**Hand-over note after the visit to the university robotics group**

They teach robots to grasp and pour with two hands, and researchers stand within reach while it runs. They want a dual-arm collaborative robot workstation: two six-axis arms with five-fingered hands, and a small table in front. Other universities want the same, so plan on 100 a year.

**Arms**
- 5 kg each at the tool face, hand included, at a reach of at least 800 mm from the shoulder.
- Every joint at 120°/s or more; repeatability 0.1 mm at the tool face.
- Tool face to ISO 9409-1-50-4-M6, since they also fit other tools.
- Water gets spilt: IP54 for the arms.

**Hands**
- Hold bottles and beakers of 60 to 70 mm and up to 0.5 kg, and keep hold if the power fails.

**Table**
- Top at least 700 × 350 mm, 450 to 600 mm above the floor.
- Carries 300 N anywhere, and 100 N pushed sideways.

**Station**
- Floor space 1.2 × 1.7 m with its cabling; the arms may reach beyond.
- At most 250 kg. It rolls between rooms on its own wheels, and then stands firm on floors up to 20 mm out of level.
- 230 V, two 16 A sockets; 400 W average in use, because the room's cooling is weak.

**Safety and service**
- One stop button at either operator's place halts both arms. The arms hold themselves without power.
- One arm must stay usable while the other's controls are being serviced.

**Money and shop**
- Works cost aim: €40,000 a station.
- We build small automation. No single tool may cost over €25,000, and two fitters build all the joints.

The designer's answer:

**1. What a level arm asks**

I give each arm 886.5 mm from the shoulder to the centre of the last joint: 408 + 376 + 102.5. Held level, the payload alone asks 5 × 9.81 × 0.8865 = 43 N m. The arm's own weight brings my estimate at the shoulder to 125 N m. The fourth joint sees about 13 N m with a full hand. An error of 0.1 mm at this reach is 0.4 arc minutes.

**2. One post for two arms**

Two posts would halve the sway, but double the feet, gussets and bolting. I choose one T-shaped column of 89 × 6 steel tube, with mounting faces 536 mm apart, 1,315 mm up and tilted 45°. The tilt carries the shoulders outward and down toward the table.

With both arms level and forward, the column sees 2 × 125 = 250 N m. On a section modulus of 30,400 mm³ that is 8 MPa. The price is sway: without counting the gussets, the top leans 250,000 × 1,194² / (2 × 210,000 × 1.35 million) = 0.6 mm. One arm's pose therefore shifts the other arm.

**3. Twelve joints from two modules**

Two fitters and the cost aim rule out six different joints. A single size fails on weight: the large unit's bought parts weigh 2.70 kg against 0.75 kg. Three of them at the wrist would add 1.95 × 9.81 × (0.784 + 0.784 + 0.887) = 47 N m at the shoulder, and the sum of 172 is well over its rating of 130. So there are two sizes, three of each per arm.

A planetary reducer with 3 arc minutes of play would lose 0.8 mm at full reach. I buy strain wave units, which turn the output at 1/101 of the motor's speed, each with a crossed roller bearing.

| | J1 to J3 | J4 to J6 |
|---|---|---|
| Needed | 125 N m | 13 N m |
| Motor, reducer | 12 A × 0.14 × 101 × 0.77 = 131 N m | 1.7 A × 0.115 × 101 × 0.70 = 14 N m |
| Peak | 207 N m | 34 N m |
| Speed | 150°/s, 2,525 rpm | 180°/s, 3,030 rpm |
| Brake, at output | 1.6 × 101 = 162 N m | 0.22 × 101 = 22 N m |

At an average of 200 W an arm, I expect the housings to shed the heat through their skin, so the joints stay closed and have no fan. Their temperature is to be tested.

**4. Joining modules from outside**

Screws from inside would mean opening every joint. Instead, everywhere but at the upper arm, hexagon screws stand in the socket, the flange's keyholes pass over their heads, and the module is twisted and tightened through a side gap of 4.5 mm (4 mm on small joints). Sixteen M4 at 3.3 kN, less 35% for the spanner, hold 16 × 3,300 × 0.65 × 0.15 × 0.0505 = 260 N m by friction, above the peak of 207. A slider and rubber band then close the gap; at the forearm's end a band alone does.

Each of the upper arm's two collars has eight plain screws, or 130 N m, so a 6 mm dowel takes the rest.

**5. Arm wires inside, hand cable outside**

Two power and two CAN wires run from board to board, through a tube in each hollow rotor that is fixed to the output flange. The small tube's bore is 7 mm, and the hand's cable alone is 7 mm. The hand therefore gets its own conduit, clamped along the arm. Its loops limit how the wrist can be wound; those limits are to be measured and set in the controller.

**6. A hand that leaves whole**

Tendons from the forearm would have to be parted at every tool change. I put a self-locking linear actuator behind each finger and two for the thumb, six a hand. They keep the grip without power.

At 70 N, I expect 4.7 N at each pad. Four fingers press the vessel to the palm with 19 N; with friction of 0.4 on both sides, that holds 15 N against the 4.9 N of a 0.5 kg bottle. Since a locked screw cannot yield to a knock, a small bronze link folds at about 280 N, below the actuator's 400 N. A flange stays on the tool face, and four radial screws free the hand.

**7. Stopping two arms from either place**

Each arm has its own cabinet, 48 V 2,000 W supply and pendant, so one works while the other is serviced. All six joints at rated torque and full speed draw about 35 A of the supply's 42 A.

Each stop button has four contacts, two loops for each cabinet's relay, and drops both cabinets' contactors. A regulated resistor pulls the drive rail to 35 V. Below 41 V, a comparator on each drive board removes torque and lets the brakes close, without software. A bare resistor would short the running motors through their bridges.

**8. Rolling, then standing**

Braked castors alone cannot level the station. Four screw feet at x = ±480, y = ±410 mm lift the castors 7 mm clear. The weight gives 200 × 9.81 × 0.41 = 800 N m against the 250 N m that tips it forward. The cabinets sit behind the column and help.

The table is 10 mm toughened glass on two steel hoops, tied by a front rail.

**Making**

- Joint housings: A356, investment cast, T6. At 600 of each size a year, a pressure die would break the tool limit, and sand casting is unsure at walls of 3 and 4 mm. The elbow, at 200 a year with 5 mm walls, is sand cast.
- Flanges, carriers, rear plates, collars, foot, tool end, hand flange and adapter: turned aluminium, then drilled or milled. Output flanges are 7075, the rest 6061.
- Rotor shafts: C45, turned, hardened at the seal, ground. Wire tubes: stainless, sawn and ground. Sliders: turned acetal.
- Arm tubes: 6061, sawn, with machined seats.
- Caps and pendant shells: moulded ABS, so they need draft.
- Palms, knuckles, phalanges, tips and thumb roots: milled aluminium. Links, pads and palm plates: cut from sheet.
- Bands and thumb tips: moulded rubber.
- Base, column and hoops: S235 tube and plate, sawn, bent or laser cut, welded, then coated.
- Cabinets: laser-cut DC01; the bodies are folded.
- Bought: reducers, motors, brakes, bearings, code rings, actuators, electrical units, castors, feet and glass.

**Assembly and service**

1. Weld and coat base, column and hoops; fit castors and feet; bolt on the column.
2. Bond stator into carrier, and fit the carrier in its housing. Build the shaft with its bearings and rear plate, and insert it from the rear.
3. Press on the wave generator with the shaft's open rear end supported. Add reducer, flange, wire tube, brake, code rings, board and cap.
4. Join the arm on the bench. Twist it onto its foot, drawing the foot's leads through J1, and connect them on J1's open board.
5. Build and plug each hand on the bench, then screw it to its flange.
6. Fit cabinets, conduits and table.

For service, a cap gives access to its board, and a hand comes off by four screws and its plug.

**Check against the brief**

| Target | Verdict |
|---|---|
| 5 kg at 800 mm | Not yet shown: at 886.5 mm, 125 of 130 N m and 13 of 14 are thin margins on estimated weights. The parts are to be weighed and both sums redone before release. A load held 95 mm beyond the tool face, with the wrist turned outward, lies 1.0 m out and adds about 5 N m, which uses up the shoulder's margin; that pose is to be tested |
| 120°/s | Met only with nobody in reach: 150 and 180°/s. Beside researchers a stretched arm at 120°/s would hit at 1.9 m/s, so it must go slower and the target is missed |
| 0.1 mm repeatability | To be tested, with the other arm still. Missed while it moves: its 125 N m alone lean the column 0.3 mm, so the two controllers share their joint angles and loads, over two data pairs in the stop link, and correct for the lean; what remains is to be tested |
| ISO tool face | Met: four M6 and a 6 mm dowel hole on a 50 mm circle, 63 mm spigot, 31.5 mm recess |
| IP54 arms | To be tested; hands and cabinets are not sealed. The hands pour water, so covers for their boards and actuators are to be worked out. The cabinets hold 230 V, so splash protection is missed there: their folds end 30 mm short of the corners and leave gaps of 3 mm, where a gasket has no seat. Closed corners, gaskets and splash-proof air inlets and outlets are to be worked out; their cooling is then to be tested |
| Grip 60 to 70 mm, 0.5 kg | To be tested; self-locking without power |
| Table size and height | Met: 770 × 420 for at least 700 × 350 mm, at 510 mm, between 450 and 600 |
| 300 N anywhere | To be tested: on a front corner, 300 × 189 mm on a 100 mm strip gives 34 MPa, and toughened glass bears about 50, but the peak at the pad is not in this sum |
| 100 N sideways | Met by calculation: half of 100 × 381 mm, on 200 mm of each hoop's 4 mm foot plate, gives 36 MPa; even on the 40 mm under its two legs it would be 179, against 235 for S235 |
| Floor space | Met: about 1,060 × 1,600 of 1,200 × 1,700 mm, to where the mains cords reach the floor |
| 250 kg | Estimate 200 to 240 kg; to be weighed |
| Wheels, 20 mm levelling | Met only where doorways are at least 1.1 m wide, which common single doors are not: four castors; feet extend 41 mm |
| 230 V, two 16 A sockets | Met: one cord a cabinet, so 16 × 230 = 3,680 W for each 2,000 W supply and its losses |
| 400 W average | To be tested |
| One stop for both; arms hold | Provided; stopping to be tested |
| One arm during service | Met, as long as the other arm's pendant and the stop link between the cabinets stay connected. For work on either, a spare stop button, packed with the station, plugs into the stop terminals in its place while both mains plugs are pulled, and a cap packed with it covers any button left dead |
| No tool over €25,000; two fitters | Not costed: quotes for the moulds are to be got; assembly time to be tested |
| €40,000 | Not costed: the parts list is to be priced; two module sizes, cast housings and a sawn-tube base serve it, but the scanners and monitors add to the cost |

Weak spots still open:

- Finger joints add up to about 2 mm of play at a pad; the grip test must show whether the pins need closer fits.
- The joints have no hard stops; the controller limits travel to ±175°. A stop that holds if it fails is to be worked out for each joint.
- The pilots between motor and reducer have 0.01 mm of play, so each must be gauged.

Two more I can't accept with researchers in reach:

- Collisions are sensed from motor current, without torque sensors.
- A loaded, stretched arm moving down may need 0.5 s to stop.

Scanners that see all round the station and run from either cabinet, and a safety-rated monitor of speed and contact force for each arm, must slow both arms and limit their push whenever someone is in reach, until neither a blow, a squeeze nor the stopping distance can injure. Both limits are to be found by measuring all three.

Where the scanners stand, and how both cabinets obey them and the monitors, is still to be worked out. The model below has no scanners, monitors or cabinet seals, so work with researchers in reach is missed. I won't release it until the arms slow down and limit their push near people, the cabinets keep water out, and the stop buttons and the glass have passed their tests; the other open points above must be closed by then too. Are the doorways on your route at least 1.1 m wide? And may the arms go slower than 120°/s while anyone is in reach?

design.py (build123d, millimetres) builds the pieces and their assembly, and ends with product, the parts list, where each made piece names the folder of its shop programs. Part 1 of 4:

FILE: design.py
"""Dual-arm collaborative workstation: two six-axis 5 kg arms with five-fingered hands on a wheeled T-column."""

import functools
import math
from collections import defaultdict

from build123d import *


CUT = Mode.SUBTRACT
PITCH = {2: 0.4, 2.5: 0.45, 3: 0.5, 4: 0.7, 5: 0.8, 6: 1, 8: 1.25, 10: 1.5, 12: 1.75, 16: 2}  # ISO 261 coarse
CLEAR = {2: 2.4, 2.5: 2.9, 3: 3.4, 4: 4.5, 5: 5.5, 6: 6.6, 8: 9, 10: 11, 12: 13}  # ISO 273
LEAD_IN = 0.4  # on every spigot, bore and shaft end
PILOT_PLAY = 0.05  # off a spigot's diameter
BOND_LINE = 0.1  # on the diameter of a bonded seat
PRESS, LINK_PRESS = 0.03, 0.02  # off the reamed hole of a pressed pin, and of a finger link's
CLEVIS_PRESS = 0.01  # light, in an actuator's rod; a slotted shim between clevis and knuckle takes the push
HUB_PRESS = 0.015  # H6/n5, ground, for the wave generator; its flat carries the torque
HUB_PLAY = 0.02  # H7/g6, ground: the brake's hub slides on by hand
GEAR_PLAY = 0.01  # H6/h5 on the three pilots between motor and reducer, which keep the wave generator within 0.015 of the gear's axis
BEARING_FIT = 0.01  # tight on a ball bearing's fast ring, free on the wire tube
PIN_PLAY = 0.03  # in a reamed eye, slot or keyway
SUNK_HEAD = 2.24  # ISO 10642: head over thread diameter

# ---- Arm
BASE_HEIGHT = 98.5  # mounting face to J2
SHOULDER_OFFSET = 140.5
UPPER_ARM = 408
ELBOW_OFFSET = 121.5
FOREARM = 376
WRIST_OFFSET = 102.5
TOOL_OFFSET = 94
JOINT_RANGE = 175
RATIO = 101  # flexspline fixed, circular spline out
PAYLOAD = 5
SIDES = {"right": 1, "left": -1}  # as seen from the table
POSE = {"right": (1, 6, 51, -63, 47, 20), "left": (12, 10, -76, 61, -49, -37)}  # from the stretched arm

# ---- Bayonet coupling between modules
RECESS = 5  # depth of the socket
SOCKET_PLAY = 0.1  # off the diameter of what twists in it
BAND_STRETCH, BAND_SQUEEZE = 1.5, 0.5  # off the rubber band's bore, and on its width
SLIDER_LAP = 0.5  # over the flange and over the housing's spigot
FLANGE_T = 7.5
FLANGE_RIM = FLANGE_T - RECESS - SLIDER_LAP
SPANNER_PLAY = 0.5  # over the head of a standard combination spanner
COLLAR_RING = [quarter + angle for quarter in range(0, 360, 90) for angle in (16, 74)]  # degrees; a collar's screws stand in four pairs
FLANGE_RING = COLLAR_RING + [quarter + angle for quarter in range(0, 360, 90) for angle in (35, 55)]  # a large flange takes twice as many
COLLAR_DOWEL, DOWEL_OUT = (6, 12), 4.5  # takes the upper arm's torsion
NOTCH_ANGLE, NOTCH_W, NOTCH_FLAT, LOCATING_THREAD = 7, 3.2, 0.3, 5.2  # for the radial locating screw
HUB_T = 2.5
BOARD_T, BOARD_POST = 2, 8
CAP_WALL, CAP_SEAT_T, CAP_CROWN, CAP_BEVEL = 2, 2.5, 2.5, 28
GASKET_T, GASKET_GAP, GASKET_W = 2, 1.4, 3  # foam under the cap, squeezed 30%
BRAKE_FLANGE_T = 3
STUD, DRIVER_D = 8, 9  # a standoff's thread, and room for its socket driver
SHAFT_FLAT = 0.5  # drives the wave generator and the brake's hub
ENCODER_GAP, ENCODER_T = 1.4, 3.5  # from the board, which leaves 0.5 over the reader
RING_PLAY = 0.04  # in a code ring's bore
SET_SCREW, SET_SCREW_AT = (2, 4), 160  # a code ring's, and its degrees from the port
PLATE_SPIGOT = 3
WAVE_WASHER_T, WAVE_WASHER_FREE = 1, 1.7  # under the front bearing, which floats
BEARING_NIP, BEARING_LIP = 0.1, 2.5  # the rear bearing stands so far out of its plate; off its diameter, for the faces that clamp it
RETAINER_T, RETAINER_SCREW, RETAINER_THREAD = 1.5, (2.5, 6), 5.3
SNAP_T, SNAP_W, SNAP_GROOVE, SNAP_DEEP = 1.2, 1.75, 1.3, 0.4  # the ring behind the rear bearing, and its groove
PLATE_HOLE, LINER_WALL = 9, 0.5  # lined ways for the motors' leads; the thumb's passes its plug, 6 x 3.4
SPACER_START, MOTOR_LEAD, BRAKE_LEAD = 60, 120, 240  # degrees from the port


class Module:
    """Sizes of a joint module. Origin where its axis meets the port's; z toward the cap, x out of the port."""

    def __init__(self, **sizes):
        self.__dict__.update(sizes)
        self.face = -self.mate - RECESS  # outer face of the output flange
        self.back = self.face + FLANGE_T
        self.gap = self.spanner + SPANNER_PLAY
        self.nose = self.back + self.gap  # front end of the housing
        self.front = self.nose + self.gap + 2 * SLIDER_LAP  # the spigot takes the whole slider
        self.pilot_d = self.port_d - 4
        self.spigot_d = self.port_d - 2
        self.band_bore = self.spigot_d - BAND_STRETCH
        self.room_d = self.barrel_d - 2 * self.wall
        self.hat = self.race + self.race_w
        self.carrier = self.hat + self.hat_t
        self.shoulder = self.carrier + self.carrier_t
        self.washer = self.carrier + self.seal[1] + 1
        self.front_bearing = self.washer + WAVE_WASHER_T
        self.land = self.front_bearing + self.bearing[2]  # the shaft's front shoulder
        self.floor = self.land - 0.5
        self.rear_bearing = self.plate - PLATE_SPIGOT - BEARING_NIP
        self.snap_ring = self.rear_bearing + self.bearing[2]
        self.groove, self.groove_d = (self.snap_ring + SNAP_T - SNAP_GROOVE, self.snap_ring + SNAP_T), self.bearing[0] - 2 * SNAP_DEEP
        self.lip_d, self.retainer_pcd = self.bearing[1] - BEARING_LIP, self.bearing[1] + 6
        self.brake = self.plate + self.plate_t
        self.board = self.brake + BRAKE_FLANGE_T + self.spacer
        self.encoder = self.board - ENCODER_GAP - self.code_face - ENCODER_T
        self.code_rings = {"motor": (self.cam_bore - 2 * SHAFT_FLAT, self.encoder), "output": (self.tube[0] + RING_PLAY, self.board + BOARD_T + ENCODER_GAP)}  # bore, z
        self.cam = (self.back + 1.5, self.back + self.spline_w)  # from and to, as for the brake's hub
        self.hub = (self.brake + 1, self.encoder)
        self.journal_d, self.seat_d = self.bearing[0] + BEARING_FIT, self.cam_bore + HUB_PRESS
        self.hub_seat_d = self.cam_bore - HUB_PLAY
        self.tube_seat = self.encoder - 1 - self.tube_bearing[2]  # the wire tube's bearing lies clear of the code ring's set screw
        self.stator_seat = self.stator_d + 0.04
        self.cap_seat = self.plate + self.ear + self.standoff
        self.post_thread = STUD - self.ear + 0.8
        self.gear_thread = self.web + 2 * PITCH[self.screw]
        self.gate = 0.37 * self.port_d  # from the port's middle toward the nose
        self.lead_hole = self.plate - PLATE_SPIGOT - 3
        self.tube_end = self.board + 7.5
        self.wire_way = (self.room_d + self.carrier_d) / 4  # radius at which the wires rise


LARGE = Module(
    name="Large", barrel_d=120, nose_d=117, wall=4, crease=-30, rim=48, slant=14, cap_top=82, cap_flat=48,
    port=68, port_d=116, mate=SHOULDER_OFFSET - 68, rib_rings=(16, 37), rib_floor=34, window=(20, 34),
    screw=4, ring=FLANGE_RING, ring_pcd=101, ring_screw=14, spanner=4, keyhole_d=8.6, twist=9, hub_d=36, hub_pcd=28,
    spline_d=85, spline_w=12, spline_pcd=77, flex_d=63, gear_screws=12, gear_screw=35,  # size 25 strain wave unit
    race=-60, race_w=20, race_d=110, race_pcd=102, hat_t=3, cam_bore=24,
    carrier_d=93, carrier_t=4, web=10, stator_d=85, stator_bore=52, stack=(-14, 12), winding=7, rotor_bore=30,
    bearing=(25, 37, 7), bearing_name="6805", inner_ring_d=28.8, preload=110, seal=(32, 4), shaft_bore=17.5,
    tube=(15, 1), tube_bearing=(15, 21, 4), tube_bearing_name="6702", tube_ring_d=17, tube_seal=(21, 3),
    plate=27, plate_t=7, plate_d=106, brake_d=71, brake_h=17, disc_d=56, brake_pcd=70, spacer=22, encoder_d=34, code_face=2,
    posts=4, post_pcd=99, standoff=45, ear=4, board_d=104, board_flat=46, power_d=2.8, terminal=(5.08, 11.2, 5),
    sockets={"port power": (37, 8), "port bus": (38, -8), "tube power": (3, -38), "wrist power": (3, -26), "tube bus": (23, -16)},
    pole=1.5, lead_d=2.3, lead_notch=10, lead_r=47, motor_plug=(3.5, 16), amps=12, peak_amps=19,
    rated=130, peak=207, speed=150)
SMALL = Module(
    name="Small", barrel_d=80, nose_d=77, wall=3, crease=-20, rim=33, slant=13, cap_top=63, cap_flat=29,
    port=50.5, port_d=76, mate=WRIST_OFFSET - 50.5, rib_rings=(11, 25), rib_floor=24, window=(16, 23),
    screw=3, ring=range(18, 360, 36), ring_pcd=63, ring_screw=12, spanner=3.5, keyhole_d=7, twist=11, hub_d=26, hub_pcd=19,
    spline_d=50, spline_w=9, spline_pcd=44, flex_d=36, gear_screws=8, gear_screw=25,  # size 14 strain wave unit
    race=-41, race_w=14, race_d=70, race_pcd=64, hat_t=2.5, cam_bore=16,
    carrier_d=57, carrier_t=3.5, web=8, stator_d=50, stator_bore=30, stack=(-10, 8), winding=4, rotor_bore=20,
    bearing=(17, 26, 5), bearing_name="6803", inner_ring_d=19.9, preload=60, seal=(23, 3), shaft_bore=10,
    tube=(8, 0.5), tube_bearing=(8, 12, 3.5), tube_bearing_name="MR128", tube_ring_d=9.4, tube_seal=(12, 3),
    plate=22, plate_t=7, plate_d=71, brake_d=39, brake_h=12, disc_d=33, brake_pcd=45, spacer=15, encoder_d=30, code_face=0,
    posts=3, post_pcd=65, standoff=32, ear=3, board_d=70, board_flat=30, power_d=1.6, terminal=(3.5, 7.6, 3.5),
    sockets={"port power": (23.5, 6), "port bus": (25, -4), "tube power": (1, -25), "tube bus": (19, -11.5)},
    pole=1.28, lead_d=1.4, lead_notch=7, lead_r=30.5, motor_plug=(3, 16), amps=1.7, peak_amps=4.2,
    rated=14, peak=34, speed=180)
BUS_D = 1  # a CAN wire
POLE_PAIRS, TRACK_GAP = 32, 3.6  # a code ring's master track, and how far inside it the nonius track lies
CODE_FACE_BORE = 18  # the large motor ring's face reaches in over the shaft's end, to 2.7 inside its nonius track

# ---- Foot, links and tool end
FOOT_D, FOOT_H, FOOT_BORE, FOOT_PCD, FOOT_SEAT = 118, BASE_HEIGHT - LARGE.mate, 44, 70, 11
FOOT_PLUG_Z, FOOT_PLUG_FLAT, FOOT_PLUG_D, FOOT_PLUG_THREAD, FOOT_PLUG_IN, FOOT_PLUG_OUT = 11.5, 57.5, 16, 10, 16, 52
UPPER_TUBE_D, UPPER_TUBE_WALL = 86, 4
COLLAR_H, COLLAR_FLOOR, COLLAR_SEAT = 28, 3, 4.5
DOWEL_AT, DOWEL_HOLE, DOWEL_SEAT = (-LARGE.ring_pcd / 2, 0), DOWEL_OUT + 0.5, COLLAR_DOWEL[1] - DOWEL_OUT  # depths in housing and collar
FORE_TUBE_D, FORE_TUBE_WALL, FORE_BAND = 76, 4, 4.5
UPPER_SEAT_D, FORE_SEAT_D, SEAT_RUN_ON, COLLAR_BORE = 85, 70, 0.5, 72  # the tubes' turned seats
KEY_D, KEY_R, KEY_AT, KEY_OUT, KEYWAY_L = 3, 40.5, 3.5, 1.2, 7  # pins that clock the ends of each link
ELBOW_RIM, ELBOW_END, ELBOW_NECK, ELBOW_WALL = ELBOW_OFFSET - LARGE.mate, 62, 7, 5
ELBOW_BORE, ELBOW_FLANGE, ELBOW_THROAT = 84, 17, 60
SPIGOT_L, FORE_NECK_D = 22, 52  # bonded into the forearm tube
TOOL_L, TOOL_RING, TOOL_BORE, TOOL_FLOOR = TOOL_OFFSET - SMALL.mate, 12, 52, 13
TOOL_PILOT, TOOL_PILOT_H, TOOL_RECESS, TOOL_PCD = 63, 6, 31.5, 50  # ISO 9409-1-50-4-M6
TOOL_RECESS_H, TOOL_THREAD, TOOL_DOWEL, TOOL_PLUG_Z = 5, 9, 7, 22
LID_THREAD, HAND_THREAD, POST_THREAD = 6, 5, 7  # depths of the small blind threads
DISC_BOARD_D, DISC_BOARD_PCD, DISC_BOARD_PLUG = 48, 40, 18
TOOL_SOCKETS = {"power": (5, -8), "bus": (-5, -7)}  # of two sizes, so that neither plug fits the other's socket
TOOL_SLACK_R = 17  # the leads lie in a loop, and are plugged with the tool end held clear
HAND_SOCKETS, HAND_FEED, HAND_POST = [(x, y) for x in (-17, 17) for y in (-8, 0, 8)], (0, -9), 7

# ---- Hand: origin on the tool face, z out of it, x along the straight fingers
ADAPTER_D, ADAPTER_H, ADAPTER_BORE, ADAPTER_PCD, ADAPTER_PLUG_Z = 80, 34, 64, 72, 26
ADAPTER_SEAM, ADAPTER_GROOVE, GROOVE_W = 5, 15, 2
HAND_BOSS, HAND_BOLT_SEAT, HAND_WELL, HAND_KEY = 15, 4.8, 36, (-35.5, 0)  # the flange that stays on the tool face
ADAPTER_SCREWS, ADAPTER_SCREW_Z = range(15, 360, 90), 11  # degrees; they free the whole hand
PALM_BACK, PALM_FRONT, PALM_W, PALM_FLOOR, PALM_CORNER, PALM_PLATE_T = -40, 72, 88, 3, 16, 2
KNUCKLE_W, KNUCKLE_L, KNUCKLE_BACK, KNUCKLE_R, KNUCKLE_GAP, KNUCKLE_WALL = 19, 24, 13, 8, 12, 7
FINGER_PITCH = KNUCKLE_W + PILOT_PLAY
PIVOT_Z = ADAPTER_H + PALM_FLOOR + KNUCKLE_BACK
FINGER_W, PHALANX_L, TIP_L, TIP_GAP, FINGER_EDGE = 17, 50, 50, 9, 2
TONGUE_R, TONGUE_L, SIDE_PLAY, ROD_SLOT, LINK_T, LINK_W = 3.2, 9, 0.2, 6, 2.5, 3.8
CRANK, CRANK_ANGLE, BEND_RANGE, LINK_PIN = 6, 130, 80, 2.5
DRIVE_CRANK, DRIVE_ANGLE, ROD_DROP = 7.5, 135, 6  # the crank that the actuator turns, and the actuator's axis behind the pivot
DRIVE_LINK_L, DRIVE_NECK, LINK_EYE = 8, 1.6, 5.4
ACTUATOR_D, ACTUATOR_L = 12, 44
THUMB_X, THUMB_Y, THUMB_D, THUMB_SLEEVE_L, THUMB_LEAD = -14, PALM_W / 2 - KNUCKLE_R, 18, 38, 6
THUMB_ROOT_L, THUMB_ROOT_RISE, THUMB_ROOT_W = 25, 25, KNUCKLE_GAP - SIDE_PLAY
PLATE_HOLE_Y = 15
LEAD_GROOVE_W, LEAD_GROOVE_R, LEAD_TURN = 3.2, 7, (7.8, 3, 2.5)  # the thumb's lead runs under its pad; reach, height and width of its turn in the tip
PAD = (24, 13, 2)
PALM_PAD, PALM_PAD_X = (34, 76, 2), 30  # stands higher than the plate's screw heads
THUMB_PAD, THUMB_PAD_Z, THUMB_FLAT = (24, 8, 2), 23, 1  # on the side that faces the palm
THUMB_BEVEL = 5  # takes the thumb's knuckle down to its sleeve
PIVOT_D = 3 + PIN_PLAY
FINGER_BEND = {"right": 22, "left": 24}
THUMB_SWING, THUMB_BEND = 78, 78

# ---- Base and column
DECK_Z, DECK_T, DECK_W, DECK_L, DECK_EAR = 125, 10, 690, 770, (410, 95)
BEAM, BEAM_WALL, BEAM_L = 50, 3, 1010
BEAM_Y = (DECK_L + BEAM) / 2
LEVELLER_X, LEVELLER_BUSH_D, KNOB_D, KNOB_Z = 480, 25, 84, 190
LEVELLER_TRAVEL, LEVELLER_NECK = (-41, 47), 24  # knob or neck meet the bush; wound up by 7, the feet set the base on its castors
RAIL, RAIL_X = 40, 150  # under the deck
SHELF_L, SHELF_T = 470, 4
BALL_D, BALL_Z = 14, 13  # the spindle's end in its sole
CASTOR_X, CASTOR_CLEAR = 375, 78  # from a beam's middle, so that a wheel swings clear of it
CASTORS = [(k * CASTOR_X, j * BEAM_Y + CASTOR_CLEAR) for k in (-1, 1) for j in (-1, 1)]  # the rear pair stands behind its beam, beside the cabinets
CASTOR_PLATE = (58, 85)
CASTOR_H, WHEEL_D, CASTOR_TRAIL = 108, 75, 28
COLUMN_D, COLUMN_WALL = 89, 6
MOUNT_X, MOUNT_Z, MOUNT_TILT = 268, 1315, 45
PAD_D, PAD_T = 128, 20
CROSSBAR_X = MOUNT_X - PAD_T * math.cos(math.radians(MOUNT_TILT))
CROSSBAR_Z = MOUNT_Z + PAD_T * math.sin(math.radians(MOUNT_TILT))
SADDLE_DROP = 12  # the column's ears end this far under the crossbar's axis
STAR_L, STAR_W, STAR_T, STAR_BOLT = 290, 44, 10, 272
GUSSET_L, GUSSET_H, GUSSET_T = 200, 320, 8

# ---- Conduit clamps: distance along the link, and where the ring points
UPPER_CLAMPS = {"right": ((124, 270), (298, 270)), "left": ((108, 80), (300, 80))}
FORE_CLAMPS = {"right": ((98, 310), (300, 0)), "left": ((100, 100), (275, 100))}
COLUMN_CLAMPS, CROSSBAR_CLAMP = (513, 1173), 131
DECK_SLACK = {"right": [((26, 150, 420), (0, -1, 1))],
              "left": [((-90, 150, 290), (-1, -1, 0)), ((-235, 0, 215), (-0.2, -1, -0.6)), ((-266, -205, 140), (0, -1, 0)), ((-170, -312, 135), (1, 0, 0)),
                       ((-78, -205, 145), (0, 1, 0.4)), ((-100, 0, 410), (0.4, 1, 0.3))]}
FORE_SLACK = {"right": [((600, 50, 905), (1, -0.3, 0)), ((752, -205, 897), (0.4, -1, -0.2))], "left": [((-570, 135, 880), (-1, -0.1, 0)), ((-703, -82, 860), (-0.45, -1, -0.2))]}
WRIST_LOOP = {"right": [("forearm", (789, -342, 880), (0.5, -1, 0.5)), ("forearm", (796, -440, 866), (0, -1, -0.5)), ("wrist 1", (760, -535, 765), (-1, -0.4, -0.6)), ("wrist 2", (620, -540, 735), (-1, 0, 0)), ("hand", (537, -512, 752), (-1, 0.7, 0.4))],
              "left": [("forearm", (-783, -250, 765), (0.4, -0.8, -1)), ("wrist 1", (-686, -348, 700), (1, -0.7, 0)), ("hand", (-526, -430, 828), (0.6, 0, 1))]}

# ---- Table
GLASS, GLASS_Y, GLASS_Z, GLASS_PAD_T = (770, 420, 10), -265, 510, 3
GLASS_PAD_D, STEM_D, TABLE_THREAD, FASCIA_THREAD = 30, 12, 12, 7  # stems and sleeves reach through the hoop's tube
HOOP_X, HOOP_FRONT, HOOP_SPAN, HOOP_TUBE, HOOP_R = 302, -370, 285, (40, 20, 2), 50
HOOP_PLATE, HOOP_BOLT = (120, 315, 4), (75, 115)
HOOP_H = GLASS_Z - GLASS[2] - GLASS_PAD_T - DECK_Z - HOOP_PLATE[2]
FRONT_RAIL, FRONT_RAIL_Z, FRONT_RAIL_BOLTS = (70, 20), 358, 46
FASCIA, FASCIA_X, FASCIA_TAB = (180, 42, 3), 183, 16
BOTTLE_AT, CUP_AT = (-190, -240), (262, -335)

# ---- The job
BOTTLE_LIFT, CUP_LIFT, LIFT_STEPS, POUR = (140, -55, 255), (-270, -10, 110), 10, 100
GRIP_X, GRIP_OUT, STAND_OFF = 38, 94.5, 60  # a vessel's axis in the hand, and how far the hand waits from it
JOB = {"right": (CUP_AT, 56, 150, CUP_LIFT), "left": (BOTTLE_AT, 75, 35, BOTTLE_LIFT)}  # place, height and bearing of the grip; lift
OPEN_HAND = (5, 5, 5, 5, 5)  # from little finger to thumb
SHUT_HAND = {"right": (69.1, 68.7, 68.4, 68, 31.5), "left": (67.9, 67.9, 67.9, 67.9, 31)}  # past the joints' play, so that the pads press the vessel to the palm

# ---- Cabinets and pendants
CABINET, CABINET_X, CABINET_Y, CABINET_FOOT = (230, 680, 525), 213, 560, 10
SHEET, SHEET_R, LIP, LIP_RELIEF = 1.5, 1.5, 18, 30
FAN, FAN_CUT, FAN_AT = 130, 106, (-20, 420)
SWITCH_AT = (-80, 200)
GLANDS_AT = [(-60, 70), (0, 70), (60, 70), (0, 130), (0, 190)]  # arm, hand, mains, pendant, stop link
SERVICE_PORT, SERVICE_AT = (44, 112, 12), (80, FAN_AT[1])
SIDE_GRIP, SIDE_GRIP_AT = (24, 46, 8), (-300, 375)
FLOOR_EARTH, SIDE_EARTH, TOP_EARTH = (75, 160), (180, 260), (0, 160)
CLINCH_HOLE, FOOT_CLINCH_HOLE = 4.2, 6.4  # for self-clinching nuts M3 and M5
CABINET_FEET = (91, 310)  # screwed to deck and shelf from below
HANDLE_STRIP = (210, 24, 4)
UNITS = {"Power supply": ((127, 295, 41), (-35, -150)), "Controller": ((150, 200, 60), (-25, 130)),
         "Brake chopper": ((70, 100, 45), (70, -215)), "Dump resistor": ((70, 100, 45), (70, -80))}  # size, and place on the floor
UNIT_EAR = (30, 15, 2)  # at each end of a unit, for a stud
DIN_W, DIN_H, DIN_T, DIN_BACK, DIN_L, DIN_BARB = 35, 7.5, 1, 27, 190, 0.5  # top-hat rail, EN 60715 TH 35-7.5
DIN_UNITS = {"Arm breaker": (18, 80, 70), "Safety contactor": (45, 110, 85), "Drive terminals": (36, 70, 50),
             "Safety relay": (23, 100, 115), "Stop terminals": (52, 50, 45), "Hand supply": (35, 90, 55), "Earth bar": (28, 80, 45), "End stop": (6, 45, 35)}
DIN_ROWS = {290: ("End stop", "Arm breaker", "Safety contactor", "Safety contactor", "Drive terminals", "End stop"),
            440: ("End stop", "Safety relay", "Stop terminals", "Hand supply", "Earth bar", "End stop")}  # by their height on the rear wall
HANDLE_W, HANDLE_H, HANDLE_D, HANDLE_R, HANDLE_Y, HANDLE_THREAD = 196, 56, 8, 14, 305, 9
PENDANT, PENDANT_WAIST, PENDANT_WALL = (355, 235), 296, 3
PENDANT_BASE_H, PENDANT_TOP_H, PENDANT_EDGE = 38, 16, 2
PENDANT_AT = {"right": (225, 640), "left": (-160, 620)}
PENDANT_CORD = {"right": [((110, 1000, 330), (-1, 0, 0.3)), ((10, 880, 520), (-0.3, -0.3, 1)), ((-10, 820, 650), (0.1, -0.6, 1))],
                "left": [((-330, 1000, 240), (-1, -0.1, 0)), ((-520, 860, 330), (-0.1, -0.3, 1)), ((-420, 810, 630), (0.7, -0.4, 0.7))]}
SCREEN = (246, 185)
BUTTON_X, BUTTON_Y = 150, 92
PENDANT_SCREWS = [(x, y) for x in (-114, -38, 38, 114) for y in (-107, 107)]


# ======== Sketches and features that the pieces share

def polar(r, angle):
    return r * math.cos(math.radians(angle)), r * math.sin(math.radians(angle))


def circle_of(pcd, count, start=0):
    return [polar(pcd / 2, start + 360 * k / count) for k in range(count)]


def spokes(r, angles, z=0):
    """Frames at these angles, each with its x outward."""
    return [Rot(0, 0, angle) * Pos(r, 0, z) for angle in angles]


def corners_of(x, y):
    return [(a * x, b * y) for a in (-1, 1) for b in (-1, 1)]


def level(z):
    return Plane.XY.offset(z)


def radial(r, angle, z):
    """The plane that touches a drum of radius r, facing outward, with its x along the drum's axis."""
    return Plane((*polar(r, angle), z), x_dir=(0, 0, 1), z_dir=(*polar(1, angle), 0))


def outline(*corners, plane=Plane.XZ):
    """A polygon. A third number chamfers that corner, or rounds it if negative."""
    with BuildSketch(plane) as sketch:
        Polygon(*[corner[:2] for corner in corners], align=None)
        for x, y, size in (corner for corner in corners if len(corner) > 2):
            vertex = sketch.vertices().sort_by_distance((x, y, 0))[0]
            chamfer(vertex, size) if size > 0 else fillet(vertex, -size)
    return sketch.sketch


def turned(*steps):
    """Half section of a round piece, from (diameter, z) corners."""
    return outline(*[(d / 2, *rest) for d, *rest in steps])


def ring(bore, d, z0, z1):
    return turned((bore, z0), (d, z0), (d, z1), (bore, z1))


def discs(d, spots=((0, 0),), plane=Plane.XY):
    with BuildSketch(plane) as sketch:
        with Locations(*spots):
            Circle(d / 2)
    return sketch.sketch


def oblongs(w, h, r=0, spots=((0, 0),), plane=Plane.XY):
    with BuildSketch(plane) as sketch:
        with Locations(*spots):
            RectangleRounded(w, h, r) if r else Rectangle(w, h)
    return sketch.sketch


def slot(a, b, w, plane=Plane.XY):
    with BuildSketch(plane) as sketch:
        with Locations(((a[0] + b[0]) / 2, (a[1] + b[1]) / 2)):
            SlotCenterToCenter(math.dist(a, b), w, rotation=math.degrees(math.atan2(b[1] - a[1], b[0] - a[0])))
    return sketch.sketch


def hexagon(flats, plane=Plane.XY):
    with BuildSketch(plane) as sketch:
        RegularPolygon(flats / 2, 6, major_radius=False)
    return sketch.sketch


def box_tube(w, h, wall, plane=Plane.XY):
    with BuildSketch(plane) as sketch:
        RectangleRounded(w, h, 2 * wall)
        RectangleRounded(w - 2 * wall, h - 2 * wall, wall, mode=CUT)
    return sketch.sketch


def holes(d, depth, spots=((0, 0),), plane=Plane.XY):
    """Holes into the face that the plane lies on."""
    extrude(discs(d, spots, plane), -depth, dir=plane.z_dir, mode=CUT)


def drill_depth(size, thread):
    return thread + 1.6 * PITCH[size]


def tapped(size, depth, spots=((0, 0),), plane=Plane.XY):
    """Blind threads, with the tap drill's run-on."""
    holes(size, depth, spots, plane)
    holes(size - PITCH[size], drill_depth(size, depth), spots, plane)


def countersunk(size, depth, spots, plane):
    with Locations(plane), Locations(*spots):
        CounterSinkHole(CLEAR[size] / 2, SUNK_HEAD * size / 2, depth, counter_sink_angle=90)


def under(z):
    """A face that looks down; its y runs the other way."""
    return Plane((0, 0, z), x_dir=(1, 0, 0), z_dir=(0, 0, -1))


def ring_spots(m, angles=None):
    return [polar(m.ring_pcd / 2, angle) for angle in angles or m.ring]


def ring_thread(m):
    return m.ring_screw - FLANGE_T + 1.6 * PITCH[m.screw]


def socket(m, plane, outside):
    """Female half of the bayonet: recess, ring of threads, and notch and flat for the locating screw."""
    with BuildPart(mode=Mode.PRIVATE) as recess:
        revolve(turned((0, -RECESS), (m.pilot_d, -RECESS), (m.pilot_d, -LEAD_IN), (m.pilot_d + 2 * LEAD_IN, 0), (0, 0)))
    add(plane * recess.part, mode=CUT)
    tapped(m.screw, ring_thread(m), ring_spots(m), plane.offset(-RECESS))
    notch = Plane(plane.location * Rot(0, 0, NOTCH_ANGLE))
    flat = outside / 2 - NOTCH_FLAT + NOTCH_W / 2
    extrude(slot((m.pilot_d / 2 - 2, 0), (flat, 0), NOTCH_W, notch), -(RECESS + NOTCH_W) / 2, mode=CUT)
    extrude(slot((flat, -7), (flat, 7), NOTCH_W, notch), -RECESS - 0.5, mode=CUT)


def keyholes(m, plane):
    """Male half of the bayonet: a slot for each screw, with a way in for its head."""
    with BuildSketch(plane) as sketch:
        with Locations(*spokes(0, m.ring)):
            add(slot((m.ring_pcd / 2, 0), polar(m.ring_pcd / 2, m.twist), CLEAR[m.screw]))
        with Locations(*spokes(m.ring_pcd / 2, [angle + m.twist for angle in m.ring])):
            Circle(m.keyhole_d / 2)
    return sketch.sketch


def locating_thread(m, z):
    tapped(3, LOCATING_THREAD, plane=radial(m.pilot_d / 2, NOTCH_ANGLE, z))


# ======== Joint module, in two sizes

def port_plane(m):
    return radial(m.port, 0, 0)


def rim_plane(m):
    return Plane(Pos(0, 0, m.rim) * Rot(0, -m.slant, 0))


def cap_plane(m):
    return rim_plane(m).offset(GASKET_GAP)


def post_spots(m):
    return circle_of(m.post_pcd, m.posts, 180 / m.posts)


def spacer_spots(m):
    return circle_of(m.brake_pcd, 3, SPACER_START)


def port_pockets(m):
    """Two rings of pockets between the port's ribs, clear of the screw bosses and the wire window."""
    with BuildSketch(port_plane(m)) as sketch:
        Circle(m.pilot_d / 2 - 1)
        for r in m.rib_rings[::-1]:
            Circle(r + 1, mode=CUT)
            Circle(r - 1)
        with Locations(*spokes((m.rib_rings[0] + m.pilot_d / 2) / 2, m.ring)):
            Rectangle(m.pilot_d / 2 - m.rib_rings[0], 2, mode=CUT)
        with Locations(*spokes(m.ring_pcd / 2 + 4, m.ring)):
            SlotCenterToCenter(8, 2.4 * m.screw, mode=CUT)
        with Locations((m.window[1] / 2, 0)):
            Rectangle(m.window[1] + 4, m.window[0] + 4, mode=CUT)
        Polygon((0, 0), *[polar(m.port_d, 180 + k * m.ring[0]) for k in (-1, 1)], align=None, mode=CUT)  # solid under the gate
    return sketch.sketch


@functools.cache
def housing_casting(m, stock=0):
    """The T-shaped shell as it is cast, with that much stock on the faces that are machined."""
    reach = m.barrel_d
    with BuildPart() as waist:  # the slimmer nose, which ends in an arch on each flank
        rise = m.crease - m.front
        extrude(outline((-m.barrel_d / 2 - 1, m.front - 1), (m.barrel_d / 2 + 1, m.front - 1), (0, m.crease + 0.3 * rise, -0.35 * m.barrel_d)), reach, both=True)
        Cylinder(m.nose_d / 2, 2 * reach, mode=CUT)
    with BuildPart() as pockets:
        extrude(port_pockets(m), m.rib_floor - m.port)
        Cylinder(m.barrel_d / 2, 2 * reach, rotation=(0, 0, 180), mode=CUT)
    with BuildPart() as part:
        Cylinder(m.barrel_d / 2, 2 * reach, rotation=(0, 0, 180))
        extrude(discs(m.port_d, plane=radial(0, 0, 0)), m.port + stock)
        fillet([e for e in part.edges() if e.geom_type not in (GeomType.LINE, GeomType.CIRCLE)], 4)
        split(bisect_by=rim_plane(m), keep=Keep.BOTTOM)
        split(bisect_by=level(m.front))
        add(waist.part, mode=CUT)
        extrude(discs(m.spigot_d + stock, plane=level(m.front)), m.nose - stock - m.front)
        holes(m.race_d - 2 * stock, reach, plane=level(m.shoulder - stock))  # the reducer's seat
        holes(m.carrier_d + 1.4, 2 * reach, plane=level(reach))
        with BuildSketch(level(m.shoulder + m.web)):  # room round the motor, with a rib for each standoff
            Circle(m.room_d / 2)
            with PolarLocations(m.post_pcd / 2, m.posts, 180 / m.posts):
                Rectangle(16, 7, mode=CUT)
        extrude(amount=reach, mode=CUT)
        extrude(discs(m.room_d, plane=level(m.plate + stock)), reach, mode=CUT)
        holes(m.pilot_d - 1.6, RECESS, plane=port_plane(m).offset(stock))
        add(pockets.part, mode=CUT)
        wide, high = m.window
        extrude(slot((0, 0), (high - wide / 2, 0), wide, port_plane(m)), m.carrier_d / 2 - m.port, mode=CUT)
    return part.part


def gear_spots(m, pcd):
    return circle_of(pcd, m.gear_screws, 0 if m is LARGE else 180 / m.gear_screws + 15)


def housing(m):
    with BuildPart() as part:
        add(housing_casting(m))
        revolve(turned((m.race_d, m.nose), (m.race_d + 2 * LEAD_IN, m.nose), (m.race_d, m.nose + LEAD_IN)), mode=CUT)
        tapped(m.screw, m.gear_thread, [(x, -y) for x, y in gear_spots(m, m.race_pcd)], under(m.shoulder))
        tapped(3, m.post_thread, post_spots(m), level(m.plate))
        socket(m, port_plane(m), m.port_d)
        if m is LARGE:
            holes(COLLAR_DOWEL[0] + PIN_PLAY, DOWEL_HOLE, [DOWEL_AT], port_plane(m).offset(-RECESS))
    return part.part


def cap_bevels(m, inset=0):
    for k in (-1, 1):
        split(bisect_by=Plane(Pos(0, k * m.cap_flat, m.cap_top) * Rot(-k * CAP_BEVEL, 0, 0)).offset(-inset), keep=Keep.BOTTOM)


def cap_skin(m):
    """The cap's outside: a drafted drum with a band along its slanted edge, two bevels and screw wells. The large one has cooling grooves, the small one a raised crown."""
    low, d = m.rim - m.barrel_d / 4, m.barrel_d
    draft = 2 * (m.cap_top - low) * math.tan(math.radians(0.7))
    with BuildPart() as band:
        revolve(turned((0, low), (d + 3, low), (d + 3 - draft, m.cap_top), (0, m.cap_top)))
        split(bisect_by=rim_plane(m).offset(5), keep=Keep.BOTTOM)
        chamfer(band.faces().sort_by(Axis.Z)[-1].edges(), 1)
    with BuildPart() as part:
        edge, ledge = d + 0.4 - draft, m.cap_top - CAP_CROWN
        crown = [(edge, ledge, -1.2), (edge - 2 * CAP_CROWN + 0.4, ledge), (edge - 2 * CAP_CROWN, m.cap_top, -1.2)]
        revolve(turned((0, low), (d + 0.4, low), *(crown if m is SMALL else [(edge, m.cap_top, -d / 30)]), (0, m.cap_top)))
        cap_bevels(m)
        add(band.part)
        split(bisect_by=cap_plane(m))
        with Locations(*[(x, y, m.cap_seat + CAP_SEAT_T) for x, y in post_spots(m)]):
            Cone(3.1, 3.3, 6, align=(Align.CENTER, Align.CENTER, Align.MIN), mode=CUT)
        if m is SMALL:  # the wells open through the crown's edge
            for angle in range(180 // m.posts, 360, 360 // m.posts):
                extrude(slot(polar(m.post_pcd / 2, angle), polar(d / 2, angle), 7, level(ledge)), 2 * CAP_CROWN, taper=-3, mode=CUT)
        else:
            for y in range(-48, 49, 6):
                end = min(math.sqrt(52 ** 2 - y ** 2), 29 if 28 < abs(y) < 42 else 52)
                for a, b in [(-end, end)] if abs(y) > 13 else [(-end, -38), (38, end)]:  # the middle stays plain
                    extrude(oblongs(2.6, b - a, spots=[(y, (a + b) / 2)], plane=level(m.cap_top)), -0.7, mode=CUT)
    return part.part


def cap_room(m):
    """The cap's inside, less the screw bosses."""
    low, d = m.rim - m.barrel_d / 4, m.barrel_d + 0.4 - 2 * CAP_WALL
    top = m.cap_top - CAP_WALL
    draft = 2 * (top - low) * math.tan(math.radians(0.7))
    with BuildPart() as part:
        revolve(turned((0, low), (d, low), (d - draft, top, 4 if m is SMALL else -1), (0, top)))
        cap_bevels(m, CAP_WALL)
        for k in range(m.posts):
            angle = (2 * k + 1) * 180 / m.posts
            extrude(slot(polar(m.post_pcd / 2, angle), polar(d / 2 + 2, angle), 9, level(m.cap_seat)), 6, taper=-2, mode=CUT)
    return part.part


def cap(m):
    with BuildPart() as part:
        add(cap_skin(m))
        add(cap_room(m), mode=CUT)
        holes(CLEAR[3], 8, post_spots(m), level(m.cap_top))
    return part.part


def cap_gasket(m):
    stretch = 1 / math.cos(math.radians(m.slant))
    with BuildPart() as part:
        with BuildSketch():
            for r, mode in ((m.barrel_d / 2, Mode.ADD), (m.barrel_d / 2 - GASKET_W, CUT)):
                Ellipse(r * stretch, r, mode=mode)
        extrude(amount=GASKET_T)
    return part.part


def output_flange(m):
    pilot, rim = m.pilot_d - SOCKET_PLAY, FLANGE_RIM - m.mate
    seat = m.spline_d + PILOT_PLAY
    with BuildPart() as part:
        revolve(turned((m.hub_d, m.face, LEAD_IN), (pilot, m.face, LEAD_IN), (pilot, -m.mate), (m.port_d, -m.mate), (m.port_d, rim),
                       (m.spigot_d, rim), (m.spigot_d, m.back, 0.2), (seat + 3.5, m.back), (seat + 3.5, m.back + 2), (seat, m.back + 2, LEAD_IN),
                       (seat, m.back), (m.tube[0] + 4.5, m.back), (m.tube[0] + 4.5, m.face + HUB_T), (m.hub_d, m.face + HUB_T)))
        extrude(keyholes(m, level(m.face)), FLANGE_T, mode=CUT)
        with Locations(under(m.face)), PolarLocations(m.spline_pcd / 2, m.gear_screws, 180 / m.gear_screws):
            CounterBoreHole(CLEAR[m.screw] / 2, m.screw, m.screw + 0.2, FLANGE_T)
        holes(2.5, FLANGE_T, circle_of(m.hub_pcd, 4, 45), level(m.back))
        locating_thread(m, m.face + RECESS / 2)
    return part.part


def tube_hub(m):
    d, seat, end = m.tube[0], m.tube[0] + BOND_LINE, m.back - 0.5
    bore = d - 2 * m.tube[1]
    with BuildPart() as part:
        revolve(turned((bore, m.face), (m.hub_d - PILOT_PLAY, m.face), (m.hub_d - PILOT_PLAY, m.face + HUB_T, LEAD_IN), (d + 4, m.face + HUB_T),
                       (d + 4, end, LEAD_IN), (seat, end, 0.3), (seat, m.face + 2), (bore, m.face + 2)))
        countersunk(2.5, HUB_T, circle_of(m.hub_pcd, 4, 45), under(m.face))
    return part.part


def wire_tube(m):
    """Bonded in the hub; its far end runs in a ball bearing in the rotor shaft, close under the output's code ring."""
    bore, d = m.tube[0] - 2 * m.tube[1], m.tube[0] - BEARING_FIT
    with BuildPart() as part:
        revolve(turned((bore, m.face + 2), (d, m.face + 2), (d, m.tube_end - 1), (d - LEAD_IN, m.tube_end), (bore, m.tube_end)))
    return part.part


def slider(m):
    """Covers the spanner's gap. The band presses it on the flange's rim as a face seal; with the band off it slides back on the spigot, clear of the gap."""
    bore, rim, end = m.spigot_d + 0.2, FLANGE_RIM - m.mate, m.nose + SLIDER_LAP
    with BuildPart() as part:
        revolve(turned((bore, rim), (m.port_d + 1, rim, 0.3), (m.port_d + 1, end), (bore, end)))
    return part.part


def band(m):
    with BuildPart() as part:
        revolve(ring(m.band_bore, m.port_d + 1, m.nose + SLIDER_LAP - BAND_SQUEEZE, m.front))
    return part.part


def motor_carrier(m):
    """The motor's leads and their plug stand up inside it while it goes through the housing's web, and are then laid out through the notch."""
    outer, top = m.bearing[1], m.plate - 0.3
    step = m.stator_d - 2
    with BuildPart() as part:
        revolve(turned((m.seal[0], m.carrier, LEAD_IN), (m.race_d - GEAR_PLAY, m.carrier), (m.race_d - GEAR_PLAY, m.shoulder, LEAD_IN), (m.carrier_d, m.shoulder),
                       (m.carrier_d, top, LEAD_IN), (m.stator_seat, top, LEAD_IN), (m.stator_seat, m.stack[0]), (step, m.stack[0]), (step, m.floor),
                       (outer, m.floor, LEAD_IN), (outer, m.washer), (m.seal[0] - 1, m.washer), (m.seal[0] - 1, m.carrier + m.seal[1]), (m.seal[0], m.carrier + m.seal[1])))
        holes(CLEAR[m.screw], m.carrier_t, gear_spots(m, m.race_pcd), level(m.shoulder))
        extrude(slot((0, 0), (m.lead_notch, 0), m.lead_notch, radial(m.carrier_d / 2, MOTOR_LEAD, m.lead_hole)), -6, mode=CUT)
    return part.part


def rotor_shaft(m, stock=0):
    """With that much stock on the diameters that are ground. Its bore takes the wire tube's seal in front and its bearing behind."""
    journal, seat, hub, end = m.journal_d + stock, m.seat_d + stock, m.hub_seat_d + stock, m.encoder + ENCODER_T
    land, core, tail = m.inner_ring_d - 0.4, m.rotor_bore - 0.04, m.code_rings["motor"][0] - RING_PLAY
    nest, sealed = m.tube_bearing[1] - BEARING_FIT, m.cam[0] + m.tube_seal[1]
    with BuildPart() as part:
        revolve(turned((m.shaft_bore, sealed), (m.tube_seal[0], sealed), (m.tube_seal[0], m.cam[0], 0.3),
                       (seat, m.cam[0], 0.3 + stock / 2), (seat, m.cam[1]), (journal, m.cam[1], 0.25), (journal, m.land),
                       (land, m.land), (land, m.stack[0] - 3), (m.rotor_bore + 3, m.stack[0] - 3), (m.rotor_bore + 3, m.stack[0]), (core, m.stack[0]),
                       (core, m.stack[1] + 1), (land, m.stack[1] + 3), (land, m.rear_bearing), (journal, m.rear_bearing), (journal, m.hub[0], 0.25),
                       (hub, m.hub[0]), (hub, m.hub[1], 0.3 + stock / 2), (tail, m.hub[1]), (tail, end, 0.3),
                       (nest, end, 0.3), (nest, m.tube_seat), (m.shaft_bore, m.tube_seat)))
        revolve(ring(m.groove_d, journal + 1, *m.groove), mode=CUT)
        for (start, stop), play in ((m.cam, 0), (m.hub, HUB_PLAY)):
            extrude(oblongs(stop - start, m.cam_bore, plane=radial(m.cam_bore / 2 - SHAFT_FLAT - play, 0, (start + stop) / 2)), 1, mode=CUT)
    return part.part


def retainer_spots(m):
    return circle_of(m.retainer_pcd, 3)


def bearing_retainer(m):
    """Clamps the rear bearing's outer ring in the rear plate, which locates the rotor both ways."""
    with BuildPart() as part:
        revolve(ring(m.lip_d, m.retainer_pcd + 8, 0, RETAINER_T))
        holes(CLEAR[RETAINER_SCREW[0]], RETAINER_T, retainer_spots(m), level(RETAINER_T))
    return part.part


def rear_plate(m):
    outer, front = m.bearing[1], m.plate - PLATE_SPIGOT
    spigot = m.stator_seat - GEAR_PLAY
    with BuildPart() as part:
        revolve(turned((outer, front, LEAD_IN), (spigot, front, LEAD_IN), (spigot, m.plate), (m.plate_d, m.plate), (m.plate_d, m.brake, LEAD_IN),
                       (m.lip_d, m.brake), (m.lip_d, m.snap_ring), (outer, m.snap_ring)))
        tapped(RETAINER_SCREW[0], RETAINER_THREAD, retainer_spots(m), under(front))
        holes(CLEAR[3], m.plate_t, post_spots(m), level(m.brake))
        holes(DRIVER_D, m.plate_t - m.ear, post_spots(m), level(m.brake))
        holes(3, m.plate_t + PLATE_SPIGOT, spacer_spots(m), level(m.brake))
        for angle, wide in ((0, 22), (MOTOR_LEAD, 10)):  # ways for the bus and the motor's leads
            extrude(oblongs(16, wide, 3.5, [(m.carrier_d / 2 + 7, 0)], Plane(Pos(0, 0, m.plate) * Rot(0, 0, angle))), m.plate_t, mode=CUT)
    return part.part


def drive_board(m):
    with BuildPart() as part:
        with BuildSketch():
            Circle(m.board_d / 2)
            with Locations((m.board_flat + 10, 0)):
                Rectangle(20, m.board_d, mode=CUT)
            with PolarLocations(m.post_pcd / 2 + 4, m.posts, 180 / m.posts):
                SlotCenterToCenter(8, 7.6, mode=CUT)
            Circle(m.tube[0] / 2 + 0.6, mode=CUT)
        extrude(amount=BOARD_T)
        holes(3.2, BOARD_T, spacer_spots(m), level(BOARD_T))
    return part.part


# ---- Bought parts of a module

def raceway(m, gap):
    """The crossed rollers' V, from the output side back."""
    middle, d = m.race + m.race_w / 2, m.spline_d + 0.6 + gap
    return [(d, middle - 3), (d + 6, middle), (d, middle + 3)]


def circular_spline(m):
    with BuildPart() as part:
        revolve(turned((m.flex_d + 0.2, m.back), (m.spline_d, m.back, LEAD_IN), (m.spline_d, m.back + m.spline_w), (m.flex_d + 0.2, m.back + m.spline_w)))
        holes(m.screw, m.spline_w - 1, circle_of(m.spline_pcd, m.gear_screws, 180 / m.gear_screws), under(m.back))
    return part.part


def roller_inner_ring(m):
    start, end = m.back + m.spline_w, m.hat - 1
    with BuildPart() as part:
        revolve(turned((m.flex_d + 3, start), (m.spline_d + 0.6, start), *raceway(m, 0), (m.spline_d + 0.6, end), (m.flex_d + 3, end)))
    return part.part


def roller_outer_ring(m):
    with BuildPart() as part:
        revolve(turned((m.spline_d + 0.7, m.race), *raceway(m, 0.1), (m.spline_d + 0.7, m.hat), (m.race_d - GEAR_PLAY, m.hat), (m.race_d - GEAR_PLAY, m.race, LEAD_IN)))
        holes(CLEAR[m.screw], m.race_w, gear_spots(m, m.race_pcd), level(m.hat))
    return part.part


def flexspline(m):
    bore, brim = m.flex_d - 1.2, m.spline_d + 4
    with BuildPart() as part:
        revolve(turned((bore, m.back + 1), (m.flex_d, m.back + 1), (m.flex_d, m.hat), (m.race_d - GEAR_PLAY, m.hat), (m.race_d - GEAR_PLAY, m.carrier, LEAD_IN),
                       (brim, m.carrier), (brim, m.hat + 0.6), (bore, m.hat + 0.6)))
        holes(CLEAR[m.screw], m.hat_t, gear_spots(m, m.race_pcd), level(m.carrier))
    return part.part


def flatted_bore(m, z):
    with BuildSketch(level(z)) as sketch:
        Circle(m.cam_bore / 2)
        with Locations((m.cam_bore - SHAFT_FLAT, 0)):
            Rectangle(m.cam_bore, m.cam_bore, mode=CUT)
    return sketch.sketch


def wave_generator(m):
    d, (start, end) = m.flex_d - 1.3, m.cam
    with BuildPart() as part:
        revolve(ring(0, d, start, end))
        extrude(flatted_bore(m, start), end - start, mode=CUT)
        for z in (start, end - 1):  # the ball track of its thin bearing
            revolve(ring(0.76 * d, 0.92 * d, z, z + 1), mode=CUT)
    return part.part


def stator(m):
    with BuildPart() as part:
        revolve(ring(m.stator_bore, m.stator_d, *m.stack))
        with BuildSketch(level(m.stack[0] - m.winding)):  # the ends of its 18 coils
            with PolarLocations((m.stator_bore + m.stator_d - 2) / 4, 18):
                Rectangle((m.stator_d - m.stator_bore) / 2 - 3, m.stator_bore / 6.5)
        extrude(amount=m.stack[1] - m.stack[0] + 2 * m.winding)
    return part.part


def plain_ring(bore, d, z0, z1):
    with BuildPart() as part:
        revolve(ring(bore, d, z0, z1))
    return part.part


def rotor(m):
    return plain_ring(m.rotor_bore, m.stator_bore - 1, *m.stack)


def ball_track(size, ring_d, gap):
    bore, _, wide = size
    d, deep = ring_d + gap, 0.7 * (ring_d - bore)
    return [(d, 0), (d, 0.25 * wide), (d - deep, wide / 2), (d, 0.75 * wide), (d, wide)]


def bearing_inner_ring(size, ring_d):
    with BuildPart() as part:
        revolve(turned((size[0], 0), *ball_track(size, ring_d, 0), (size[0], size[2])))
    return part.part


def bearing_outer_ring(size, ring_d):
    with BuildPart() as part:
        revolve(turned(*ball_track(size, ring_d, 0.1), (size[1], size[2], 0.3), (size[1], 0, 0.3)))
    return part.part


def wave_washer(m):  # its waves are drawn flat
    return plain_ring(m.bearing[1] - 4.5, m.bearing[1] - 0.5, 0, WAVE_WASHER_T)


def snap_ring(m):
    with BuildPart() as part:
        revolve(ring(m.groove_d, m.groove_d + 2 * SNAP_W, 0, SNAP_T))
        extrude(oblongs(m.groove_d, 2, spots=[(m.groove_d / 2, 0)]), SNAP_T, mode=CUT)
    return part.part


def lip_seal(d, outer, wide):
    with BuildPart() as part:
        revolve(turned((d, 0), (d + 1.6, 0), (d + 2.4, wide - 1), (outer - 2, wide - 1), (outer - 2, 0), (outer + 0.2, 0), (outer + 0.2, wide, 0.3), (d + 1, wide), (d, 0.8)))
    return part.part


def brake(m):
    top, flange, bore = m.brake + m.brake_h, m.brake + BRAKE_FLANGE_T, m.cam_bore + 5.2
    with BuildPart() as part:
        revolve(turned((bore, m.brake), (m.brake_pcd + 7, m.brake), (m.brake_pcd + 7, flange), (m.brake_d, flange), (m.brake_d, top, LEAD_IN), (bore, top)))
        revolve(ring(0, m.disc_d + 1, m.hub[0] - 0.1, m.hub[0] + 2.1), mode=CUT)
        holes(DRIVER_D, top - flange, spacer_spots(m), level(top))
        holes(CLEAR[3], BRAKE_FLANGE_T, spacer_spots(m), level(flange))
    return part.part


def brake_disc(m):
    """Its hub slides onto the shaft's flat, and lies between the shoulder and the motor's code ring."""
    start, end = m.hub
    with BuildPart() as part:
        revolve(turned((0, start), (m.disc_d, start), (m.disc_d, start + 2), (m.cam_bore + 5, start + 2), (m.cam_bore + 5, end), (0, end)))
        extrude(flatted_bore(m, start), end - start, mode=CUT)
    return part.part


def code_ring(m, bore, face):
    """Its set screw lets the reader's gap be set, and the board come off. face: how far its tracks stand beyond the hub."""
    with BuildPart() as part:
        revolve(ring(bore, m.encoder_d, -ENCODER_T / 2, ENCODER_T / 2 + face))
        if face:
            revolve(ring(CODE_FACE_BORE, bore, ENCODER_T / 2 + 0.4, ENCODER_T / 2 + face))
        holes(SET_SCREW[0], m.encoder_d / 2, plane=radial(m.encoder_d / 2, 0, 0))
    return part.part

def wire_bush(m):
    """One for each end of the wire tube; its flange stands on z = 0."""
    hole = m.tube[0] - 2 * m.tube[1]
    with BuildPart() as part:
        revolve(turned((hole - 1, 1.2, 0.5), (hole + 2, 1.2), (hole + 2, 0), (hole + 0.4, 0), (hole + 0.4, -5, 0.3), (hole - 1, -5)))
    return part.part


# ---- The made pieces of both sizes

def make_large_housing():
    return housing(LARGE)


def make_small_housing():
    return housing(SMALL)


def make_large_cap():
    return cap(LARGE)


def make_small_cap():
    return cap(SMALL)


def make_large_cap_gasket():
    return cap_gasket(LARGE)


def make_small_cap_gasket():
    return cap_gasket(SMALL)


def make_large_output_flange():
    return output_flange(LARGE)


def make_small_output_flange():
    return output_flange(SMALL)


def make_large_tube_hub():
    return tube_hub(LARGE)


def make_small_tube_hub():
    return tube_hub(SMALL)


def make_large_wire_tube():
    return wire_tube(LARGE)


def make_small_wire_tube():
    return wire_tube(SMALL)


def make_large_slider():
    return slider(LARGE)


def make_small_slider():
    return slider(SMALL)


def make_large_band():
    return band(LARGE)


def make_small_band():
    return band(SMALL)


def make_large_motor_carrier():
    return motor_carrier(LARGE)


def make_small_motor_carrier():
    return motor_carrier(SMALL)


def make_large_rotor_shaft():
    return rotor_shaft(LARGE)


def make_small_rotor_shaft():
    return rotor_shaft(SMALL)


def make_large_rear_plate():
    return rear_plate(LARGE)


def make_small_rear_plate():
    return rear_plate(SMALL)


def make_large_bearing_retainer():
    return bearing_retainer(LARGE)


def make_small_bearing_retainer():
    return bearing_retainer(SMALL)


def make_large_drive_board():
    return drive_board(LARGE)


def make_small_drive_board():
    return drive_board(SMALL)


# ======== Foot, links and tool end. A socket's rim, except the elbow's, and the shoulder of a plug, lie at z = 0.

def make_foot():
    base = -FOOT_H
    with BuildPart() as part:
        revolve(turned((FOOT_BORE, base, 0.6), (FOOT_D, base, 0.6), (FOOT_D, 0, 0.6), (FOOT_BORE, 0)))
        socket(LARGE, Plane.XY, FOOT_D)
        with Locations(level(-RECESS)), PolarLocations(FOOT_PCD / 2, 4, 45):
            CounterBoreHole(CLEAR[8] / 2, 7, FOOT_H - RECESS - FOOT_SEAT, FOOT_H)
        holes(6.03, FOOT_H, [(FOOT_PCD / 2, 0)])  # dowel
        flat = radial(FOOT_PLUG_FLAT, 180, base + FOOT_PLUG_Z)  # for the main socket, M16 x 1
        extrude(discs(FOOT_PLUG_D + 4, plane=flat), 3, mode=CUT)
        holes(FOOT_PLUG_D, FOOT_PLUG_THREAD, plane=flat)
        holes(FOOT_PLUG_D - 1, FOOT_PLUG_FLAT - FOOT_BORE / 2 + 2, plane=flat)
    return part.part


def make_collar():
    m, seat = LARGE, UPPER_SEAT_D + BOND_LINE
    pilot, bore, lip = m.pilot_d - SOCKET_PLAY, COLLAR_BORE, UPPER_TUBE_D + 5
    with BuildPart() as part:
        revolve(turned((bore, -RECESS), (pilot, -RECESS, LEAD_IN), (pilot, 0), (m.port_d, 0), (m.port_d, 10, -16), (lip + 2, COLLAR_H - 6, -10),
                       (lip, COLLAR_H), (seat, COLLAR_H, 0.6), (seat, COLLAR_FLOOR), (bore, COLLAR_FLOOR)))
        holes(8, COLLAR_H - COLLAR_SEAT, ring_spots(m, COLLAR_RING), level(COLLAR_H))
        holes(CLEAR[4], COLLAR_SEAT + RECESS, ring_spots(m, COLLAR_RING), level(COLLAR_SEAT))
        holes(COLLAR_DOWEL[0] - PRESS, DOWEL_SEAT, [DOWEL_AT], under(-RECESS))
        holes(KEY_D - PRESS, COLLAR_FLOOR + RECESS, [(KEY_R, 0)], level(COLLAR_FLOOR))
        locating_thread(m, -RECESS / 2)
    return part.part


UPPER_TUBE_L = UPPER_ARM - 2 * (LARGE.port + COLLAR_FLOOR)
FORE_TUBE_L = FOREARM - SMALL.port - ELBOW_END - 2 * FORE_BAND
FORE_SPIGOT_D = FORE_SEAT_D - BOND_LINE
UPPER_SEAT_L, FORE_SEAT_L = COLLAR_H - COLLAR_FLOOR + SEAT_RUN_ON, SPIGOT_L + SEAT_RUN_ON
KEYWAY_W, KEYWAY_DEEP, FORE_KEY_L = KEY_D + PIN_PLAY, KEY_OUT + 0.5, 6
FORE_KEY = radial(FORE_SEAT_D / 2, 0, FORE_BAND + KEY_AT)
ELBOW_SPIGOT = Pos(ELBOW_END, 0, 0) * Rot(0, 90, 0)
ELBOW_KEY = Plane(ELBOW_SPIGOT * FORE_KEY.location)


def make_upper_arm_tube():
    """Each end has a turned seat, and a notch for its collar's pin, which sets J3 parallel to J2."""
    bore, d, seat, end = UPPER_TUBE_D - 2 * UPPER_TUBE_WALL, UPPER_TUBE_D, UPPER_SEAT_D, UPPER_TUBE_L
    with BuildPart() as part:
        revolve(turned((bore, 0), (seat, 0, LEAD_IN), (seat, UPPER_SEAT_L), (d, UPPER_SEAT_L), (d, end - UPPER_SEAT_L), (seat, end - UPPER_SEAT_L), (seat, end, LEAD_IN), (bore, end)))
        reach = KEYWAY_L - KEYWAY_W / 2
        for z in (0, end):
            extrude(slot((-reach, 0), (reach, 0), KEYWAY_W, radial(d / 2, 0, z)), -UPPER_TUBE_WALL - 1, mode=CUT)
    return part.part


def make_forearm_tube():
    """Each end has a bored seat with a shoulder, and a keyway for its spigot's pin, which sets J4 parallel to J3."""
    bore, d, seat, end = FORE_TUBE_D - 2 * FORE_TUBE_WALL, FORE_TUBE_D, FORE_SEAT_D, FORE_TUBE_L
    with BuildPart() as part:
        revolve(turned((seat, 0, LEAD_IN), (d, 0), (d, end), (seat, end, LEAD_IN), (seat, end - FORE_SEAT_L), (bore, end - FORE_SEAT_L), (bore, FORE_SEAT_L), (seat, FORE_SEAT_L)))
        for z in (0, end):
            extrude(oblongs(2 * KEYWAY_DEEP, KEYWAY_W, 0.8, [(seat / 2, 0)], level(z)), KEYWAY_L, both=True, mode=CUT)
    return part.part


def elbow_sections(wall=(0, 0)):
    """Circles that fan round the bend's inner corner, from the joint's diameter down to the tube's."""
    centre, sections = Vector(ELBOW_END, 0, ELBOW_RIM - ELBOW_NECK), []
    for step in range(5):
        c, s = polar(1, 90 * step / 4)
        inner = centre - Vector((ELBOW_END - LARGE.port_d / 2) * c, 0, (centre.Z - FORE_TUBE_D / 2) * s)
        outer = centre - Vector((ELBOW_END + LARGE.port_d / 2) * c, 0, (centre.Z + FORE_TUBE_D / 2) * s)
        across = inner - outer
        plane = Plane((inner + outer) / 2, x_dir=across, z_dir=Vector(0, 1, 0).cross(across))
        sections.append(discs(across.length - 2 * (wall[0] + (wall[1] - wall[0]) * (step / 4) ** 3), plane=plane))
    return sections


def elbow_skin(stock=0):
    with BuildPart() as part:
        loft(elbow_sections())
        extrude(discs(LARGE.port_d, plane=level(ELBOW_RIM - ELBOW_NECK)), ELBOW_NECK + stock)
        extrude(discs(SMALL.pilot_d + 1.5 * stock, plane=Plane.YZ.offset(ELBOW_END)), FORE_BAND + stock)
        extrude(discs(FORE_SPIGOT_D + 2 * stock, plane=Plane.YZ.offset(ELBOW_END)), FORE_BAND + SPIGOT_L + stock)
    return part.part


def elbow_room(prints=0):
    with BuildPart() as part:
        loft(elbow_sections((ELBOW_WALL, (FORE_TUBE_D - ELBOW_THROAT) / 2)))
        split(bisect_by=level(ELBOW_RIM - ELBOW_FLANGE), keep=Keep.BOTTOM)
        extrude(discs(ELBOW_BORE, plane=level(ELBOW_RIM - ELBOW_FLANGE - 1)), ELBOW_FLANGE + 1 + prints)
        extrude(discs(ELBOW_THROAT - 1, plane=Plane.YZ.offset(ELBOW_END - 1)), FORE_BAND + SPIGOT_L + 1 + prints)
    return part.part


def make_elbow():
    with BuildPart() as part:
        add(elbow_skin())
        add(elbow_room(), mode=CUT)
        socket(LARGE, level(ELBOW_RIM), LARGE.port_d)
        holes(KEY_D - PRESS, FORE_KEY_L + 1, plane=ELBOW_KEY)
    return part.part
